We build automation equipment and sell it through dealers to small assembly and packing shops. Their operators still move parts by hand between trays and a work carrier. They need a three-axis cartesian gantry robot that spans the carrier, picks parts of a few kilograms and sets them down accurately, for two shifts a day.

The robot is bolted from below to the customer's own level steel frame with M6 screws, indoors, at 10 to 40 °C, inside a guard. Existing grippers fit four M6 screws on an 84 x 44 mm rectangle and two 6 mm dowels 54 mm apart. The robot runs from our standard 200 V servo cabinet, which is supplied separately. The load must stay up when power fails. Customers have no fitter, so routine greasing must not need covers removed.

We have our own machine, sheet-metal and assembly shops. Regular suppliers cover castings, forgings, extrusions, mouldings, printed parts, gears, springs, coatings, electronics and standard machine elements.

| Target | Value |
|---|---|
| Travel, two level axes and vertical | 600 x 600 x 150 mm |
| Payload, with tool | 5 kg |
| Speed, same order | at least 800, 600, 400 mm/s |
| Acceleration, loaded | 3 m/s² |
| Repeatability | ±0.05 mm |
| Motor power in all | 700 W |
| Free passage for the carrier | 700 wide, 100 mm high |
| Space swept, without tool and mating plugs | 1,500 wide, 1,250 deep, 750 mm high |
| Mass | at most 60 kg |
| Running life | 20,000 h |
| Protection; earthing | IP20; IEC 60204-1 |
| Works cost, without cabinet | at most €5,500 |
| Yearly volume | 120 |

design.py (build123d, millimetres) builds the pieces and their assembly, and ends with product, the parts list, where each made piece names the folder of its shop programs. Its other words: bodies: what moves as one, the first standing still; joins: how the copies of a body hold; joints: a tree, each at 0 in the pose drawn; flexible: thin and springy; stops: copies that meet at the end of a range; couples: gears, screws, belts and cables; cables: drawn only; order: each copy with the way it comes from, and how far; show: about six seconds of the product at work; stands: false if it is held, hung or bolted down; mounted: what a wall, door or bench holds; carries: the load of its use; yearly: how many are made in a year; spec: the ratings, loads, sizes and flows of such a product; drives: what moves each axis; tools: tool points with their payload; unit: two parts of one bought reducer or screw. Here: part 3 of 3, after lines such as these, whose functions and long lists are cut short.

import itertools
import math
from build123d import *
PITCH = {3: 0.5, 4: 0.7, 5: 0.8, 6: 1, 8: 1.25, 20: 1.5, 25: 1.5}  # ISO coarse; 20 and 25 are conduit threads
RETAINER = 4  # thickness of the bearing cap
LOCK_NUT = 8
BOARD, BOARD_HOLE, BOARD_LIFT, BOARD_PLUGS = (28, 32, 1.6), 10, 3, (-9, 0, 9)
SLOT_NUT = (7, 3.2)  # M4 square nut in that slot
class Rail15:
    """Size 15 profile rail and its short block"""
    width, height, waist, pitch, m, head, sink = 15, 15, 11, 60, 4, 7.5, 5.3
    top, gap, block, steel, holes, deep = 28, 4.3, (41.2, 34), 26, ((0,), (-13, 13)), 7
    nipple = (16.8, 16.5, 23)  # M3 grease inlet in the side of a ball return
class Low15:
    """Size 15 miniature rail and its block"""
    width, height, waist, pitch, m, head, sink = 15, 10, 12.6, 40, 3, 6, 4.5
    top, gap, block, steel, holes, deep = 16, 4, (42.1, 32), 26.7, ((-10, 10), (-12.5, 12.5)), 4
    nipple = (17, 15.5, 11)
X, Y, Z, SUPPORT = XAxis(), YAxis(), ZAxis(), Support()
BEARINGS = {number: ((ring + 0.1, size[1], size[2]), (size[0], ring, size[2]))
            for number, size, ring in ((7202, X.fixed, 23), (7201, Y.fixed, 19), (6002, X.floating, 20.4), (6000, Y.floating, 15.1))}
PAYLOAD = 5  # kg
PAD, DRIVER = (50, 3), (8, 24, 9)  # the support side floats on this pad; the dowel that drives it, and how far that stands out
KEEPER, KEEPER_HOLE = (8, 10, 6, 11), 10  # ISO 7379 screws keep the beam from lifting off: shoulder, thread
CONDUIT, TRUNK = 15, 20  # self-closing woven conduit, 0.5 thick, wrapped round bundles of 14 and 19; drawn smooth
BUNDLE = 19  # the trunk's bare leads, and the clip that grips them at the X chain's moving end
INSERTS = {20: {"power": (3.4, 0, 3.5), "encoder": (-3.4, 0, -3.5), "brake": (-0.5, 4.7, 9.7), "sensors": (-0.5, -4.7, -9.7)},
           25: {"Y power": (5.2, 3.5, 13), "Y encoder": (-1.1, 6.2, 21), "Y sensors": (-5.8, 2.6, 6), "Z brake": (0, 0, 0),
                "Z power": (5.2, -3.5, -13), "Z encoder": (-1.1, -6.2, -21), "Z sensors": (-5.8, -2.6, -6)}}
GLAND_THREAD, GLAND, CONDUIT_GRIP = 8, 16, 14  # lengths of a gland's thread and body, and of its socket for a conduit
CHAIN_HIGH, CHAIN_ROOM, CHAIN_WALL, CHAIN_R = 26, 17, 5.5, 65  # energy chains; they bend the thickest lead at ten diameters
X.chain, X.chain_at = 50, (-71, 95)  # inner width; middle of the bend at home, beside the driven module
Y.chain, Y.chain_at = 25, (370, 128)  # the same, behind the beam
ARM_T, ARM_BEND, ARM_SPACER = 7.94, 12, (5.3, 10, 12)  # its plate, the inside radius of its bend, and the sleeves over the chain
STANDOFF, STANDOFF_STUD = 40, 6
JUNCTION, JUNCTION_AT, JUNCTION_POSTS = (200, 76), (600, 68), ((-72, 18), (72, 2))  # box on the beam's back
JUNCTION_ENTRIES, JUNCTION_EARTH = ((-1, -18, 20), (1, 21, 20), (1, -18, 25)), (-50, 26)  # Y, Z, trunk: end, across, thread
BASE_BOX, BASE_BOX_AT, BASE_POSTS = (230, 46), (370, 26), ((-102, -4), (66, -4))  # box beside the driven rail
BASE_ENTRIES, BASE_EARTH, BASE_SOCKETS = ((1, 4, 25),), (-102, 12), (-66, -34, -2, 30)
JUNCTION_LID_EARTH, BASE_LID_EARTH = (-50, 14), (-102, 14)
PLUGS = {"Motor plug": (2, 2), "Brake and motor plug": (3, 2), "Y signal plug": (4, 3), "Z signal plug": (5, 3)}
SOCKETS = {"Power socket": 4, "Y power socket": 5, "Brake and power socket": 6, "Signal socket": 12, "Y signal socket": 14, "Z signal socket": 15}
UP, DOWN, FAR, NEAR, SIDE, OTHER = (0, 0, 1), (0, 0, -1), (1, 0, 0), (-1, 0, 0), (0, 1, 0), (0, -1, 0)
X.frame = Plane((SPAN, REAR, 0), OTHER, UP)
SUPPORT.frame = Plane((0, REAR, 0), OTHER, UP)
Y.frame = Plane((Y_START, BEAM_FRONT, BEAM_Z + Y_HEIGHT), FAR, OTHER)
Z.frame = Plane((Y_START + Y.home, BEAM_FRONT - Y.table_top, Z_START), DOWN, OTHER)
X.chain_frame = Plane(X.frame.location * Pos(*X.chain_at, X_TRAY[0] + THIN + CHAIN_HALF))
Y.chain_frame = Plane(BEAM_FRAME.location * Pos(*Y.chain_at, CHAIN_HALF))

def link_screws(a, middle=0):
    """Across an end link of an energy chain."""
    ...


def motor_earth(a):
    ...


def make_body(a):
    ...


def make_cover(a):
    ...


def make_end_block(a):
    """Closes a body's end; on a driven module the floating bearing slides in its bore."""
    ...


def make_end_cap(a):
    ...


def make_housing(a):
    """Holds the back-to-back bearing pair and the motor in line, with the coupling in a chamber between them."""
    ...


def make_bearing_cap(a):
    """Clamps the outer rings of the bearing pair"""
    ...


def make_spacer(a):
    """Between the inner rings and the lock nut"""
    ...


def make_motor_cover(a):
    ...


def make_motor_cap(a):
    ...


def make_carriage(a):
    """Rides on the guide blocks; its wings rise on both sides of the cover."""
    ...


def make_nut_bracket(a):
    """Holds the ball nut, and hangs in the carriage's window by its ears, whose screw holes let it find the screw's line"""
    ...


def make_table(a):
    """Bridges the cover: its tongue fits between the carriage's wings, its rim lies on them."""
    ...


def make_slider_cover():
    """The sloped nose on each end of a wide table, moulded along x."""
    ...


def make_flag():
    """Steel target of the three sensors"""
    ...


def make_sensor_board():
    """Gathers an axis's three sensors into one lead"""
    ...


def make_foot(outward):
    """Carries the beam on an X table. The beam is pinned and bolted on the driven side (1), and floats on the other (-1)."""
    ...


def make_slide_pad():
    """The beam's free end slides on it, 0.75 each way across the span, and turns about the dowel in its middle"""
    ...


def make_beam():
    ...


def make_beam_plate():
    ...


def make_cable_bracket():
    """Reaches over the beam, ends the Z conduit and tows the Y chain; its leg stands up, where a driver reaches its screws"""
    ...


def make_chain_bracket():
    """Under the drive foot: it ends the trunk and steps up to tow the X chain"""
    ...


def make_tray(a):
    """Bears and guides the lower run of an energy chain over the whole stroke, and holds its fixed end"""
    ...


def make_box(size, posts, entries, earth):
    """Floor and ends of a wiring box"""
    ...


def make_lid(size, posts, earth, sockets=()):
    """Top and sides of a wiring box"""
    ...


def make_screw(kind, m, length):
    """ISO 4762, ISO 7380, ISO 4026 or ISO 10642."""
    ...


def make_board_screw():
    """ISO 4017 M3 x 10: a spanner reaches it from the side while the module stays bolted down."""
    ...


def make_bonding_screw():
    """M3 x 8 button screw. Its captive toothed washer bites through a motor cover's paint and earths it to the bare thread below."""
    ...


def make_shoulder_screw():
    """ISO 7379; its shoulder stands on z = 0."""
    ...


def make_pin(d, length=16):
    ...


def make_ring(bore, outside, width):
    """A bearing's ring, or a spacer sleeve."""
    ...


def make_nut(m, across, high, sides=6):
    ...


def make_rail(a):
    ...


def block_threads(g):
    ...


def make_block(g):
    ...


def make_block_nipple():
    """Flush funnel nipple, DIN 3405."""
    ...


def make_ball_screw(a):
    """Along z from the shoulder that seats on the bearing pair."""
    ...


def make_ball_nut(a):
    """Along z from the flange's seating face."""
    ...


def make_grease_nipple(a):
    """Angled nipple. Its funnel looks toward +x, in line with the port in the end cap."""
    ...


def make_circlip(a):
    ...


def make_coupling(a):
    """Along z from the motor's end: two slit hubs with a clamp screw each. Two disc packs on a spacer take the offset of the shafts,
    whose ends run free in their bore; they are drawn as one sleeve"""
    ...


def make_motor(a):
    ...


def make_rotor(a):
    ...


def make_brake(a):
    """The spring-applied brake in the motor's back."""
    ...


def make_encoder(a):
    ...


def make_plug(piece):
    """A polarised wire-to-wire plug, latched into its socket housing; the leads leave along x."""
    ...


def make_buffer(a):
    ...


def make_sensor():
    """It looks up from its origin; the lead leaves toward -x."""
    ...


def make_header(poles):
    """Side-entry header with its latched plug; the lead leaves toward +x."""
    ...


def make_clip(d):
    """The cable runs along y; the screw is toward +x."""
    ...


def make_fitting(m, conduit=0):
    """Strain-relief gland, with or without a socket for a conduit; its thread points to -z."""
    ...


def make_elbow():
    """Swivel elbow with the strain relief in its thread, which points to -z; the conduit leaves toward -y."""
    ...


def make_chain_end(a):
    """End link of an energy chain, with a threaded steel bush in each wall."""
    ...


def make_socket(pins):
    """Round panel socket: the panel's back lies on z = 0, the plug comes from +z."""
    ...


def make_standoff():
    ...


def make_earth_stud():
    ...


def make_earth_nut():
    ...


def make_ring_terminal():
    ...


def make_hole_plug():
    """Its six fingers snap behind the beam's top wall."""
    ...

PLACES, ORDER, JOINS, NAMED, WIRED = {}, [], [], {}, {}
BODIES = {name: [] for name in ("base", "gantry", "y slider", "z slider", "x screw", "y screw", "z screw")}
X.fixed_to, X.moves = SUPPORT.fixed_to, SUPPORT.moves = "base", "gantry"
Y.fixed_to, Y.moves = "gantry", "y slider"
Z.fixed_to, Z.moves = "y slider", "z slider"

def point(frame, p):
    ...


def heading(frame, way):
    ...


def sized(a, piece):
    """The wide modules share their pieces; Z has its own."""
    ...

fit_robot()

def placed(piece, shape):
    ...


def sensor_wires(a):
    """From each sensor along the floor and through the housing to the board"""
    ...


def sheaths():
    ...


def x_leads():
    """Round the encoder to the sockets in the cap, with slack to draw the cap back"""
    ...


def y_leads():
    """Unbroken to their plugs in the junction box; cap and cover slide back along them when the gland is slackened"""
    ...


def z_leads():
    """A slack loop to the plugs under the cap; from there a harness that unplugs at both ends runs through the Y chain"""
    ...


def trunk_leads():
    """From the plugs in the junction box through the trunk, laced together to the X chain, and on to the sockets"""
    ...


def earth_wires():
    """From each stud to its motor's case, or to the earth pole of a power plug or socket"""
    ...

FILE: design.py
if __name__ == "__main__":
    assembly = Compound(children=[
        *placed("Module body", make_body(X)),  # Module body
        *placed("Support body", make_body(SUPPORT)),  # Support body
        *placed("Z body", make_body(Z)),  # Z body
        *placed("Long cover", make_cover(X)),  # Long cover
        *placed("Z long cover", make_cover(Z)),  # Z long cover
        *placed("End cap", make_end_cap(X)),  # End cap
        *placed("Rear cap", make_end_cap(X)),  # Rear cap
        *placed("Z end cap", make_end_cap(Z)),  # Z end cap
        *placed("Support end block", make_end_block(SUPPORT)),  # Support end block
        *placed("X end block", make_end_block(X)),  # X end block
        *placed("Y end block", make_end_block(Y)),  # Y end block
        *placed("Z end block", make_end_block(Z)),  # Z end block
        *placed("X housing", make_housing(X)),  # X housing
        *placed("Y housing", make_housing(Y)),  # Y housing
        *placed("Z housing", make_housing(Z)),  # Z housing
        *placed("X motor cover", make_motor_cover(X)),  # X motor cover
        *placed("Y motor cover", make_motor_cover(Y)),  # Y motor cover
        *placed("Z motor cover", make_motor_cover(Z)),  # Z motor cover
        *placed("X motor cap", make_motor_cap(X)),  # X motor cap
        *placed("Y motor cap", make_motor_cap(Y)),  # Y motor cap
        *placed("Z motor cap", make_motor_cap(Z)),  # Z motor cap
        *placed("Bearing cap 35", make_bearing_cap(X)),  # Bearing cap 35
        *placed("Bearing cap 32", make_bearing_cap(Y)),  # Bearing cap 32
        *placed("Spacer 15", make_spacer(X)),  # Spacer 15
        *placed("Spacer 12", make_spacer(Y)),  # Spacer 12
        *placed("Carriage", make_carriage(X)),  # Carriage
        *placed("Support carriage", make_carriage(SUPPORT)),  # Support carriage
        *placed("Z carriage", make_carriage(Z)),  # Z carriage
        *placed("X nut bracket", make_nut_bracket(X)),  # X nut bracket
        *placed("Y nut bracket", make_nut_bracket(Y)),  # Y nut bracket
        *placed("X table", make_table(X)),  # X table
        *placed("Y table", make_table(Y)),  # Y table
        *placed("Tool plate", make_table(Z)),  # Tool plate
        *placed("Slider cover", make_slider_cover()),  # Slider cover
        *placed("Flag", make_flag()),  # Flag
        *placed("Sensor board", make_sensor_board()),  # Sensor board
        *placed("Drive foot", make_foot(1)),  # Drive foot
        *placed("Support foot", make_foot(-1)),  # Support foot
        *placed("Beam", make_beam()),  # Beam
        *placed("Beam plate", make_beam_plate()),  # Beam plate
        *placed("Slide pad", make_slide_pad()),  # Slide pad
        *placed("Cable bracket", make_cable_bracket()),  # Cable bracket
        *placed("Chain bracket", make_chain_bracket()),  # Chain bracket
        *placed("X chain tray", make_tray(X)),  # X chain tray
        *placed("Y chain tray", make_tray(Y)),  # Y chain tray
        *placed("Junction box", make_box(JUNCTION, JUNCTION_POSTS, JUNCTION_ENTRIES, JUNCTION_EARTH)),  # Junction box
        *placed("Junction lid", make_lid(JUNCTION, JUNCTION_POSTS, JUNCTION_LID_EARTH)),  # Junction lid
        *placed("Connector box", make_box(BASE_BOX, BASE_POSTS, BASE_ENTRIES, BASE_EARTH)),  # Connector box
        *placed("Connector lid", make_lid(BASE_BOX, BASE_POSTS, BASE_LID_EARTH, BASE_SOCKETS)),  # Connector lid
        *placed("Guide rail", make_rail(X)),  # Guide rail
        *placed("Guide block", make_block(Rail15)),  # Guide block
        *placed("Z guide rail", make_rail(Z)),  # Z guide rail

        *placed("Z guide block", make_block(Low15)),  # Z guide block
        *placed("X ball screw", make_ball_screw(X)),  # X ball screw
        *placed("Y ball screw", make_ball_screw(Y)),  # Y ball screw
        *placed("Z ball screw", make_ball_screw(Z)),  # Z ball screw
        *placed("X ball nut", make_ball_nut(X)),  # X ball nut
        *placed("Y ball nut", make_ball_nut(Y)),  # Y ball nut
        *placed("Z ball nut", make_ball_nut(Z)),  # Z ball nut
        *placed("X coupling", make_coupling(X)),  # X coupling
        *placed("Y coupling", make_coupling(Y)),  # Y coupling
        *placed("Z coupling", make_coupling(Z)),  # Z coupling
        *placed("X motor", make_motor(X)),  # X motor
        *placed("Y motor", make_motor(Y)),  # Y motor
        *placed("Z motor", make_motor(Z)),  # Z motor
        *placed("X rotor", make_rotor(X)),  # X rotor
        *placed("Y rotor", make_rotor(Y)),  # Y rotor
        *placed("Z rotor", make_rotor(Z)),  # Z rotor
        *placed("X encoder", make_encoder(X)),  # X encoder
        *placed("Y encoder", make_encoder(Y)),  # Y encoder
        *placed("Z encoder", make_encoder(Z)),  # Z encoder
        *placed("Z brake", make_brake(Z)),  # Z brake
        *placed("Motor plug", make_plug("Motor plug")),  # Motor plug
        *placed("Brake and motor plug", make_plug("Brake and motor plug")),  # Brake and motor plug
        *placed("Y signal plug", make_plug("Y signal plug")),  # Y signal plug
        *placed("Z signal plug", make_plug("Z signal plug")),  # Z signal plug
        *placed("Outer ring 7202", make_ring(*BEARINGS[7202][0])),  # Outer ring 7202
        *placed("Inner ring 7202", make_ring(*BEARINGS[7202][1])),  # Inner ring 7202
        *placed("Outer ring 7201", make_ring(*BEARINGS[7201][0])),  # Outer ring 7201
        *placed("Inner ring 7201", make_ring(*BEARINGS[7201][1])),  # Inner ring 7201
        *placed("Outer ring 6002", make_ring(*BEARINGS[6002][0])),  # Outer ring 6002
        *placed("Inner ring 6002", make_ring(*BEARINGS[6002][1])),  # Inner ring 6002
        *placed("Outer ring 6000", make_ring(*BEARINGS[6000][0])),  # Outer ring 6000
        *placed("Inner ring 6000", make_ring(*BEARINGS[6000][1])),  # Inner ring 6000
        *placed("Lock nut M15", make_nut(X.journal[0], X.lock_af, LOCK_NUT)),  # Lock nut M15
        *placed("Lock nut M12", make_nut(Y.journal[0], Y.lock_af, LOCK_NUT)),  # Lock nut M12
        *placed("Circlip 15", make_circlip(X)),  # Circlip 15
        *placed("Circlip 10", make_circlip(Y)),  # Circlip 10
        *placed("Grease nipple", make_grease_nipple(X)),  # Grease nipple
        *placed("Long grease nipple", make_grease_nipple(Y)),  # Long grease nipple
        *placed("Block nipple", make_block_nipple()),  # Block nipple
        *placed("Buffer", make_buffer(X)),  # Buffer
        *placed("Z buffer", make_buffer(Z)),  # Z buffer
        *placed("Sensor", make_sensor()),  # Sensor
        *placed("Sensor connector", make_header(3)),  # Sensor connector
        *placed("Signal connector", make_header(5)),  # Signal connector
        *placed("Board spacer", make_ring(3.2, 6, BOARD_LIFT)),  # Board spacer
        *placed("Wire clip", make_clip(3)),  # Wire clip
        *placed("Conduit clip", make_clip(CONDUIT)),  # Conduit clip
        *placed("Lead clip", make_clip(BUNDLE)),  # Lead clip
        *placed("Trunk clip", make_clip(TRUNK)),  # Trunk clip
        *placed("Conduit fitting", make_fitting(20, CONDUIT)),  # Conduit fitting
        *placed("Trunk fitting", make_fitting(25, TRUNK)),  # Trunk fitting
        *placed("Cable gland M20", make_fitting(20)),  # Cable gland M20
        *placed("Cable gland M25", make_fitting(25)),  # Cable gland M25
        *placed("Conduit elbow", make_elbow()),  # Conduit elbow
        *placed("Fitting nut M20", make_nut(20, 24, 3)),  # Fitting nut M20
        *placed("Fitting nut M25", make_nut(25, 30, 3.5)),  # Fitting nut M25
        *placed("X energy chain", make_chain_end(X)),  # X energy chain
        *placed("Y energy chain", make_chain_end(Y)),  # Y energy chain
        *placed("Chain spacer", make_ring(*ARM_SPACER)),  # Chain spacer
        *placed("Power socket", make_socket(SOCKETS["Power socket"])),  # Power socket
        *placed("Y power socket", make_socket(SOCKETS["Y power socket"])),  # Y power socket
        *placed("Brake and power socket", make_socket(SOCKETS["Brake and power socket"])),  # Brake and power socket
        *placed("Signal socket", make_socket(SOCKETS["Signal socket"])),  # Signal socket
        *placed("Y signal socket", make_socket(SOCKETS["Y signal socket"])),  # Y signal socket
        *placed("Z signal socket", make_socket(SOCKETS["Z signal socket"])),  # Z signal socket
        *placed("Socket nut", make_nut(20, 23, 2)),  # Socket nut
        *placed("Earth stud", make_earth_stud()),  # Earth stud
        *placed("Ring terminal", make_ring_terminal()),  # Ring terminal
        *placed("Earth nut", make_earth_nut()),  # Earth nut
        *placed("Standoff", make_standoff()),  # Standoff
        *placed("Slot nut", make_nut(4, *SLOT_NUT, 4)),  # Slot nut
        *placed("Hole plug", make_hole_plug()),  # Hole plug
        *placed("Dowel 6x16", make_pin(6)),  # Dowel 6x16
        *placed("Dowel 8x16", make_pin(8)),  # Dowel 8x16
        *placed("Dowel 8x24", make_pin(*DRIVER[:2])),  # Dowel 8x24
        *placed("Shoulder screw", make_shoulder_screw()),  # Shoulder screw
        *placed("Bonding screw", make_bonding_screw()),  # Bonding screw
        *placed("Button screw M3x8", make_screw("Button", 3, 8)),  # Button screw M3x8
        *placed("Button screw M4x6", make_screw("Button", 4, 6)),  # Button screw M4x6
        *placed("Button screw M4x8", make_screw("Button", 4, 8)),  # Button screw M4x8
        *placed("Button screw M4x10", make_screw("Button", 4, 10)),  # Button screw M4x10
        *placed("Button screw M5x8", make_screw("Button", 5, 8)),  # Button screw M5x8
        *placed("Button screw M5x12", make_screw("Button", 5, 12)),  # Button screw M5x12
        *placed("Button screw M5x16", make_screw("Button", 5, 16)),  # Button screw M5x16
        *placed("Button screw M8x16", make_screw("Button", 8, 16)),  # Button screw M8x16
        *placed("Cap screw M3x8", make_screw("Cap", 3, 8)),  # Cap screw M3x8
        *placed("Cap screw M3x10", make_screw("Cap", 3, 10)),  # Cap screw M3x10
        *placed("Cap screw M3x12", make_screw("Cap", 3, 12)),  # Cap screw M3x12
        *placed("Cap screw M4x10", make_screw("Cap", 4, 10)),  # Cap screw M4x10
        *placed("Cap screw M4x12", make_screw("Cap", 4, 12)),  # Cap screw M4x12
        *placed("Cap screw M4x16", make_screw("Cap", 4, 16)),  # Cap screw M4x16
        *placed("Cap screw M4x30", make_screw("Cap", 4, 30)),  # Cap screw M4x30
        *placed("Cap screw M5x12", make_screw("Cap", 5, 12)),  # Cap screw M5x12
        *placed("Cap screw M5x16", make_screw("Cap", 5, 16)),  # Cap screw M5x16
        *placed("Cap screw M5x20", make_screw("Cap", 5, 20)),  # Cap screw M5x20
        *placed("Cap screw M5x25", make_screw("Cap", 5, 25)),  # Cap screw M5x25
        *placed("Cap screw M5x30", make_screw("Cap", 5, 30)),  # Cap screw M5x30
        *placed("Cap screw M6x25", make_screw("Cap", 6, 25)),  # Cap screw M6x25
        *placed("Cap screw M8x20", make_screw("Cap", 8, 20)),  # Cap screw M8x20
        *placed("Hexagon screw M3x10", make_board_screw()),  # Hexagon screw M3x10
        *placed("Set screw M6x8", make_screw("Set", 6, 8)),  # Set screw M6x8
        *placed("Set screw M6x20", make_screw("Set", 6, 20)),  # Set screw M6x20
        *placed("Sunk screw M3x8", make_screw("Sunk", 3, 8)),  # Sunk screw M3x8
        *placed("Sunk screw M4x12", make_screw("Sunk", 4, 12)),  # Sunk screw M4x12
    ])


# ---------------------------------------------------------------- the product


def made(material, finish, *names):
    return {name: {"folder": name.lower().replace(" ", "_"), "material": material, "finish": finish} for name in names}


def each_axis(piece):
    return [f"{a.name} {piece}" for a in (X, Y, Z)]


def thread(male, d, pitch, start, end):
    start, end = ((0, 0, p) if isinstance(p, (int, float)) else p for p in (start, end))
    return {"male": male, "d": d, "pitch": pitch, "from": list(start), "to": list(end)}


def bought(name, material, finish, grams, *threads):
    return {"bought": name, "material": material, "finish": finish, "grams": grams, **({"threads": list(threads)} if threads else {})}


def guide_pieces(a, name, rail_grams, block_grams):
    g = a.guide
    holes = [thread(False, g.m, PITCH[g.m], p, (*p[:2], g.top - g.deep)) for p in block_threads(g)]
    holes.append(thread(False, 3, PITCH[3], g.nipple, Vector(g.nipple) - (0, 4.5, 0)))
    return {sized(a, "Guide rail"): bought(name, "bearing steel", "ground steel", rail_grams),
            sized(a, "Guide block"): bought(name, "bearing steel", "ground steel", block_grams, *holes)}


def drive_pieces(a, kilonewtons, screw_grams, nut_grams, case_grams, rotor_grams, coupling_grams):
    length, (_, flats, t) = a.thread_end + RETAINER, a.nut_flange
    screw = f"ball screw and nut {a.d} x {a.lead}, C7, thread {length} long, {kilonewtons} kN"
    motor = f"AC servo motor 200 V {a.watts} W, {a.torque[0]} N m, 3000 rpm, 17 bit encoder, thermal protector, flying leads" + f", 24 V spring-applied brake {a.torque[0]} N m" * bool(a.brake)
    if a is Y:
        motor += f", {a.motor_length} long behind the flange"
    return {
        f"{a.name} ball screw": bought(screw, "bearing steel", "bright steel", screw_grams, thread(True, a.d, a.lead, 0, length),
                                       thread(True, a.journal[0], 1, -a.journal[1], a.thread - a.journal[1])),
        f"{a.name} ball nut": bought(screw, "bearing steel", "grey steel", nut_grams, thread(False, a.d, a.lead, -t, a.nut[1] - t),
                                     thread(False, 6, 1, (0, flats / 2, -t / 2), (0, flats / 2 - 6.5, -t / 2))),
        f"{a.name} coupling": bought(f"double disc coupling with clamp hubs {a.coupling} x {a.coupling_length}, bores {a.shaft[0]} and {a.drive[0]}, {a.coupling_torque} N m", "aluminium", "aluminium", coupling_grams),
        f"{a.name} motor": bought(motor, "steel", "black paint", case_grams, thread(False, 4, PITCH[4], motor_earth(a), Vector(motor_earth(a)) - (0, 0, 7))),
        f"{a.name} rotor": bought(motor, "steel", "bright steel", rotor_grams),
        f"{a.name} encoder": bought(motor, "PBT", "dark grey plastic", 50),
        **({"Z brake": bought(motor, "steel", "black paint", 250)} if a.brake else {}),
    }


def bearing_pieces(number, name, grams):
    return {f"Outer ring {number}": bought(name, "bearing steel", "ground steel", round(0.65 * grams)),
            f"Inner ring {number}": bought(name, "bearing steel", "ground steel", round(0.35 * grams))}


def thrust(a, torque):
    """Newtons at the nut, at 90% efficiency."""
    return int(torque * 2 * math.pi * 0.9 / (a.lead / 1000))


STANDARDS = {"Cap screw": "ISO4762", "Button screw": "ISO7380", "Sunk screw": "ISO10642", "Set screw": "ISO4026", "Hexagon screw": "ISO4017", "Dowel": "ISO2338"}
AXES = {"x": X, "y": Y, "z": Z}

product = {
    "name": "Three-axis Cartesian gantry robot",
    "yearly": 120,
    "pieces": {
        **made("aluminium 6063-T6", "anodised aluminium", "Module body", "Support body", "Z body", "Long cover", "Z long cover", "Beam"),
        **made("aluminium 6063-T6", "#bcc3c2 paint", *each_axis("motor cover")),
        **made("aluminium 6061-T6", "anodised aluminium", "Carriage", "Support carriage", "Z carriage", "X table", "Y table", "Tool plate", "Drive foot",
               "Support foot", "X nut bracket", "Y nut bracket", "Support end block", *each_axis("end block")),
        **made("aluminium 6061-T6", "#747b7d paint", *each_axis("housing")),
        **made("aluminium 6061-T6", "#8f9695 paint", *each_axis("motor cap")),
        **made("aluminium 6061-T6", "#353634 paint", "End cap", "Z end cap"),
        "Rear cap": {"folder": "end_cap", "material": "aluminium 6061-T6", "finish": "#bcc3c2 paint"},
        **made("steel C45", "blackened steel", "Bearing cap 35", "Bearing cap 32", "Spacer 15", "Spacer 12"),
        **made("ABS", "#747872 plastic", "Slider cover"),
        **made("aluminium 5052-H32", "anodised aluminium", "Beam plate", "Cable bracket"),
        **made("steel DC01", "zinc steel", "Flag", "Chain bracket", "X chain tray", "Y chain tray"),
        **made("acetal (POM)", "white plastic", "Slide pad"),
        **made("steel DC01", "#bcc3c2 paint", "Junction box", "Junction lid", "Connector box", "Connector lid"),
        **made("FR4", "green", "Sensor board"),
        **guide_pieces(X, f"profile rail and carriage 15, short, side greasing, {X.rail_length} long, 9.7 kN", 1140, 120),
        **guide_pieces(Z, f"profile rail and carriage miniature 15, standard, side greasing, {Z.rail_length} long, 4.61 kN", 295, 59),
        **drive_pieces(X, 11.1, 1890, 382, 750, 300, 70),
        **drive_pieces(Y, 7.1, 1200, 228, 610, 250, 40),
        **drive_pieces(Z, 10.8, 460, 241, 290, 90, 38),
        **bearing_pieces(7202, "angular contact ball bearing 7202, sealed, 15 x 35 x 11", 46),
        **bearing_pieces(7201, "angular contact ball bearing 7201, sealed, 12 x 32 x 10", 37),
        **bearing_pieces(6002, "BEARING 6002", 30),
        **bearing_pieces(6000, "BEARING 6000", 19),
        "Lock nut M15": bought("self-locking bearing nut M15 x 1, 22 across flats", "steel", "blackened steel", 15, thread(False, 15, 1, 0, LOCK_NUT)),
        "Lock nut M12": bought("self-locking bearing nut M12 x 1, 17 across flats", "steel", "blackened steel", 9, thread(False, 12, 1, 0, LOCK_NUT)),
        "Circlip 15": {**bought("shaft circlip DIN 471 15 x 1, groove 14.3 x 1.1", "spring steel", "blackened spring steel", 0.7), "flexible": True},
        "Circlip 10": {**bought("shaft circlip DIN 471 10 x 1, groove 9.6 x 1.1", "spring steel", "blackened spring steel", 0.4), "flexible": True},
        "Grease nipple": bought("low swivel elbow with funnel lubricator, M6 x 1", "steel", "zinc steel", 4, thread(True, 6, 1, 0, -4.5)),
        "Long grease nipple": bought("long swivel elbow with funnel lubricator, M6 x 1", "steel", "zinc steel", 6, thread(True, 6, 1, 0, -4.5)),
        "Block nipple": bought("flush funnel lubricator DIN 3405, M3", "brass", "brass", 0.4, thread(True, 3, PITCH[3], 0, -3.5)),
        "Buffer": bought("urethane buffer 20 x 30, 90 Shore A, with M5 stud", "polyurethane on steel", "#b8862e plastic", 16, thread(True, 5, PITCH[5], 0, -6.5)),
        "Z buffer": bought("urethane buffer 8 x 12, 90 Shore A, with M4 stud", "polyurethane on steel", "#b8862e plastic", 1.6, thread(True, 4, PITCH[4], 0, -6.5)),
        "Sensor": bought("flat inductive proximity sensor 24 V, NPN, normally closed, 2.5 mm", "PBT", "black plastic", 4),
        "Sensor connector": bought("JST GH side-entry header with plug, 3 poles, 50 V 1 A", "PA9T", "white plastic", 0.3),
        "Signal connector": bought("JST GH side-entry header with plug, 5 poles, 50 V 1 A", "PA9T", "white plastic", 0.4),
        "Board spacer": bought("round spacer M3 x 3, bore 3.2, outside 6, nylon", "pa6", "white plastic", 0.1),
        **{name: bought(f"polarised latching wire-to-wire plug and socket, {wide * high} poles, 4.14 pitch, 600 V 9.5 A", "pa6", "white plastic", 2 + wide * high / 2)
           for name, (wide, high) in PLUGS.items()},
        **{f"{a.name} energy chain": bought(f"closed energy chain {CHAIN_ROOM} x {a.chain}, R{CHAIN_R}, 26 links of 20 and two end links", "pa6", "black plastic", grams,
                                            *(thread(False, 5, PITCH[5], (0, y, -CHAIN_HIGH / 2), (0, y, CHAIN_HIGH / 2)) for y in link_screws(a)))
           for a, grams in ((X, 170), (Y, 130))},
        "Chain spacer": bought("round spacer M5 x 12, bore 5.3, outside 10, aluminium", "aluminium", "aluminium", 1.8),
        "Wire clip": bought("nylon P-clip 3 mm, 10 wide, M4, black", "pa6", "black plastic", 0.5),
        "Conduit clip": bought(f"nylon P-clip {CONDUIT} mm, 12 wide, M5, natural", "pa6", "white plastic", 1.6),
        "Lead clip": bought(f"nylon P-clip {BUNDLE} mm, 12 wide, M5, natural", "pa6", "white plastic", 1.9),
        "Trunk clip": bought(f"nylon P-clip {TRUNK} mm, 12 wide, M5, natural", "pa6", "white plastic", 2),
        **{name: bought(f"{kind}, M{m} x 1.5, with strain-relief insert for {len(INSERTS[m])} leads", "pa6", "black plastic", grams, thread(True, m, PITCH[m], 0, -GLAND_THREAD))
           for name, kind, m, grams in (("Conduit fitting", f"gland for {CONDUIT} mm conduit", 20, 12), ("Trunk fitting", f"gland for {TRUNK} mm conduit", 25, 17),
                                        ("Conduit elbow", f"swivel elbow gland for {CONDUIT} mm conduit", 20, 13),
                                        ("Cable gland M20", "multiple cable gland", 20, 9), ("Cable gland M25", "multiple cable gland", 25, 13))},
        "Fitting nut M20": bought("hex lock nut M20x1.5, 24 across flats, 3 high", "brass", "nickel", 4.6, thread(False, 20, PITCH[20], 0, 3)),
        "Fitting nut M25": bought("hex lock nut M25x1.5, 30 across flats, 3.5 high", "brass", "nickel", 8.6, thread(False, 25, PITCH[25], 0, 3.5)),
        **{name: bought(f"round panel socket M20 x 1 with keyway, {pins} pins, " + ("125 V, 3 A" if pins > 6 else "250 V, 7 A" if pins > 4 else "250 V, 10 A"),
                        "zinc alloy, nickel plated", "nickel", 19, thread(True, 20, 1, 0, 13)) for name, pins in SOCKETS.items()},
        "Socket nut": bought("panel nut M20 x 1, 23 across flats", "brass", "nickel", 2.4, thread(False, 20, 1, 0, 2)),
        "Bonding screw": bought("button head screw M3 x 8 with captive toothed washer", "steel", "zinc steel", 0.7, thread(True, 3, PITCH[3], 0, -7.6)),
        "Shoulder screw": bought("shoulder screw 8 x 10, M6, ISO 7379, 12.9", "steel", "blackened steel", 12, thread(True, KEEPER[2], PITCH[KEEPER[2]], 0, -KEEPER[3])),
        "Earth stud": {"bought": "STUD M4x10"},
        "Earth nut": bought("hexagon nut M4 with captive toothed lock washer", "steel", "zinc steel", 0.9, thread(False, 4, PITCH[4], 0, 3.7)),
        "Ring terminal": bought("ring terminal M4", "copper", "tin", 0.8),
        "Standoff": bought("male-female hexagon standoff M4 x 40 + 6, 7 across flats, brass", "brass", "brass", 14,
                           thread(True, 4, PITCH[4], 0, -STANDOFF_STUD), thread(False, 4, PITCH[4], STANDOFF, STANDOFF - 9)),
        "Slot nut": bought("square nut M4, 7 across flats, 3.2 high", "steel", "zinc steel", 1, thread(False, 4, PITCH[4], 0, SLOT_NUT[1])),
        "Hole plug": bought("snap-in blanking plug 16 mm, for a 6 mm wall", "pa6", "#bcc3c2 plastic", 0.8),
        **{name: {"bought": f"{STANDARDS[kind]} {size}"} for name in PLACES for kind, _, size in [name.rpartition(" ")] if kind in STANDARDS},
    },
    "bodies": BODIES,
    "joins": JOINS,
    "joints": [
        *({"name": name, "type": "slide", "on": a.fixed_to, "moves": a.moves, "at": point(a.frame, (a.home, a.rails[0], a.block_top)),
           "axis": heading(a.frame, FAR), "range": [-a.overrun, a.stroke + a.overrun]} for name, a in AXES.items()),
        *({"name": f"{name} screw", "type": "hinge", "on": a.fixed_to, "moves": f"{name} screw", "at": point(a.frame, (-RETAINER, 0, a.axis)),
           "axis": heading(a.frame, FAR)} for name, a in AXES.items()),
    ],
    "stops": [{"joint": name, "at": at, "between": [NAMED[a, "carriage"], NAMED[a, buffer]]}
              for name, a in AXES.items() for at, buffer in ((-a.overrun, "near buffer"), (a.stroke + a.overrun, "far buffer"))],
    "couples": [{"follows": f"{name} screw", "drive": name, "ratio": -360 / a.lead, "between": [NAMED[a, "screw"], NAMED[a, "nut"]], "unit": True}
                for name, a in AXES.items()],
    "drives": [{"joint": name, "by": [NAMED[a, "motor"], NAMED[a, "rotor"]], "rated": thrust(a, a.torque[0]), "peak": thrust(a, a.torque[1]),
                "speed": a.lead * 3000 / 60, "brake": bool(a.brake)} for name, a in AXES.items()],
    "tools": [{"on": "Tool plate-1", "at": point(Z.frame, (Z.home, 0, Z.table_top)), "payload_kg": PAYLOAD}],
    "carries": [{"on": ["Tool plate-1"], "newtons": 10 * PAYLOAD}],
    # The cabinet (220 V AC, 1.5 kVA) holds the 10 A breaker, the three servo drives, the fused 24 V supply, the brake output and the safety relay,
    # whose two-channel stop button takes the power off the drives and drops the brake. It is left out: the cables end at six sockets.
    # 200 V three-phase from the X drive, 2.5 A, 9.3 A peak: 4-pin socket on the X cap (10 A), lead, X motor.
    # 200 V from the Y drive, 1.6 A, 5.8 A peak: 5-pin socket on the connector box (7 A), X chain, trunk, 4-pole plug in the junction box,
    #   Y conduit, Y motor.
    # 200 V from the Z drive, 0.9 A, 3.1 A peak, and 24 V 0.3 A from the brake output: 6-pin socket (7 A), X chain, trunk, 6-pole plug,
    #   Y chain, Z conduit, 6-pole plug under the Z cap, Z motor and brake.
    # 5 V 0.15 A from each drive to its encoder, and 24 V 0.06 A to each sensor board, whose home and two limit signals go to that
    #   drive's inputs: a 12-pin socket on the X cap; 14 pins for Y and 15 for Z on the connector box, and on by their signal plugs.
    # Earth runs in each power lead to the motor's case and its module, and to the studs in both boxes and both lids. A wire from each
    #   motor's case earths its cap, and toothed washers join cap, cover and housing.
    "cables": [*sheaths(), *x_leads(), *y_leads(), *z_leads(), *trunk_leads(), *earth_wires(), *(wire for a in AXES.values() for wire in sensor_wires(a))],
    "order": ORDER,  # every screw is set with medium thread locker
    "show": [
        {"move": {"x": 480, "y": 100}, "seconds": 1},
        {"move": {"z": Z.stroke}, "seconds": 0.6},
        {"move": {"z": 0}, "seconds": 0.6},
        {"move": {"x": 180, "y": 560}, "seconds": 1.2},
        {"move": {"z": Z.stroke}, "seconds": 0.6},
        {"move": {"z": 0}, "seconds": 0.6},
        {"move": {"x": 0, "y": 0}, "seconds": 1.4},
    ],
    "stands": False,  # it is bolted to the user's frame from below, by the threads under both base modules, inside a guard
    "mounted": ["Module body-1", "Support body-1"],
    "spec": {
        "grams": 48000,
        "volts": 200,
        "watts": sum(a.watts for a in AXES.values()),
        "mates": [["Tool plate-1", "M6"], ["Module body-1", "M6"], ["Support body-1", "M6"]],
    },
}
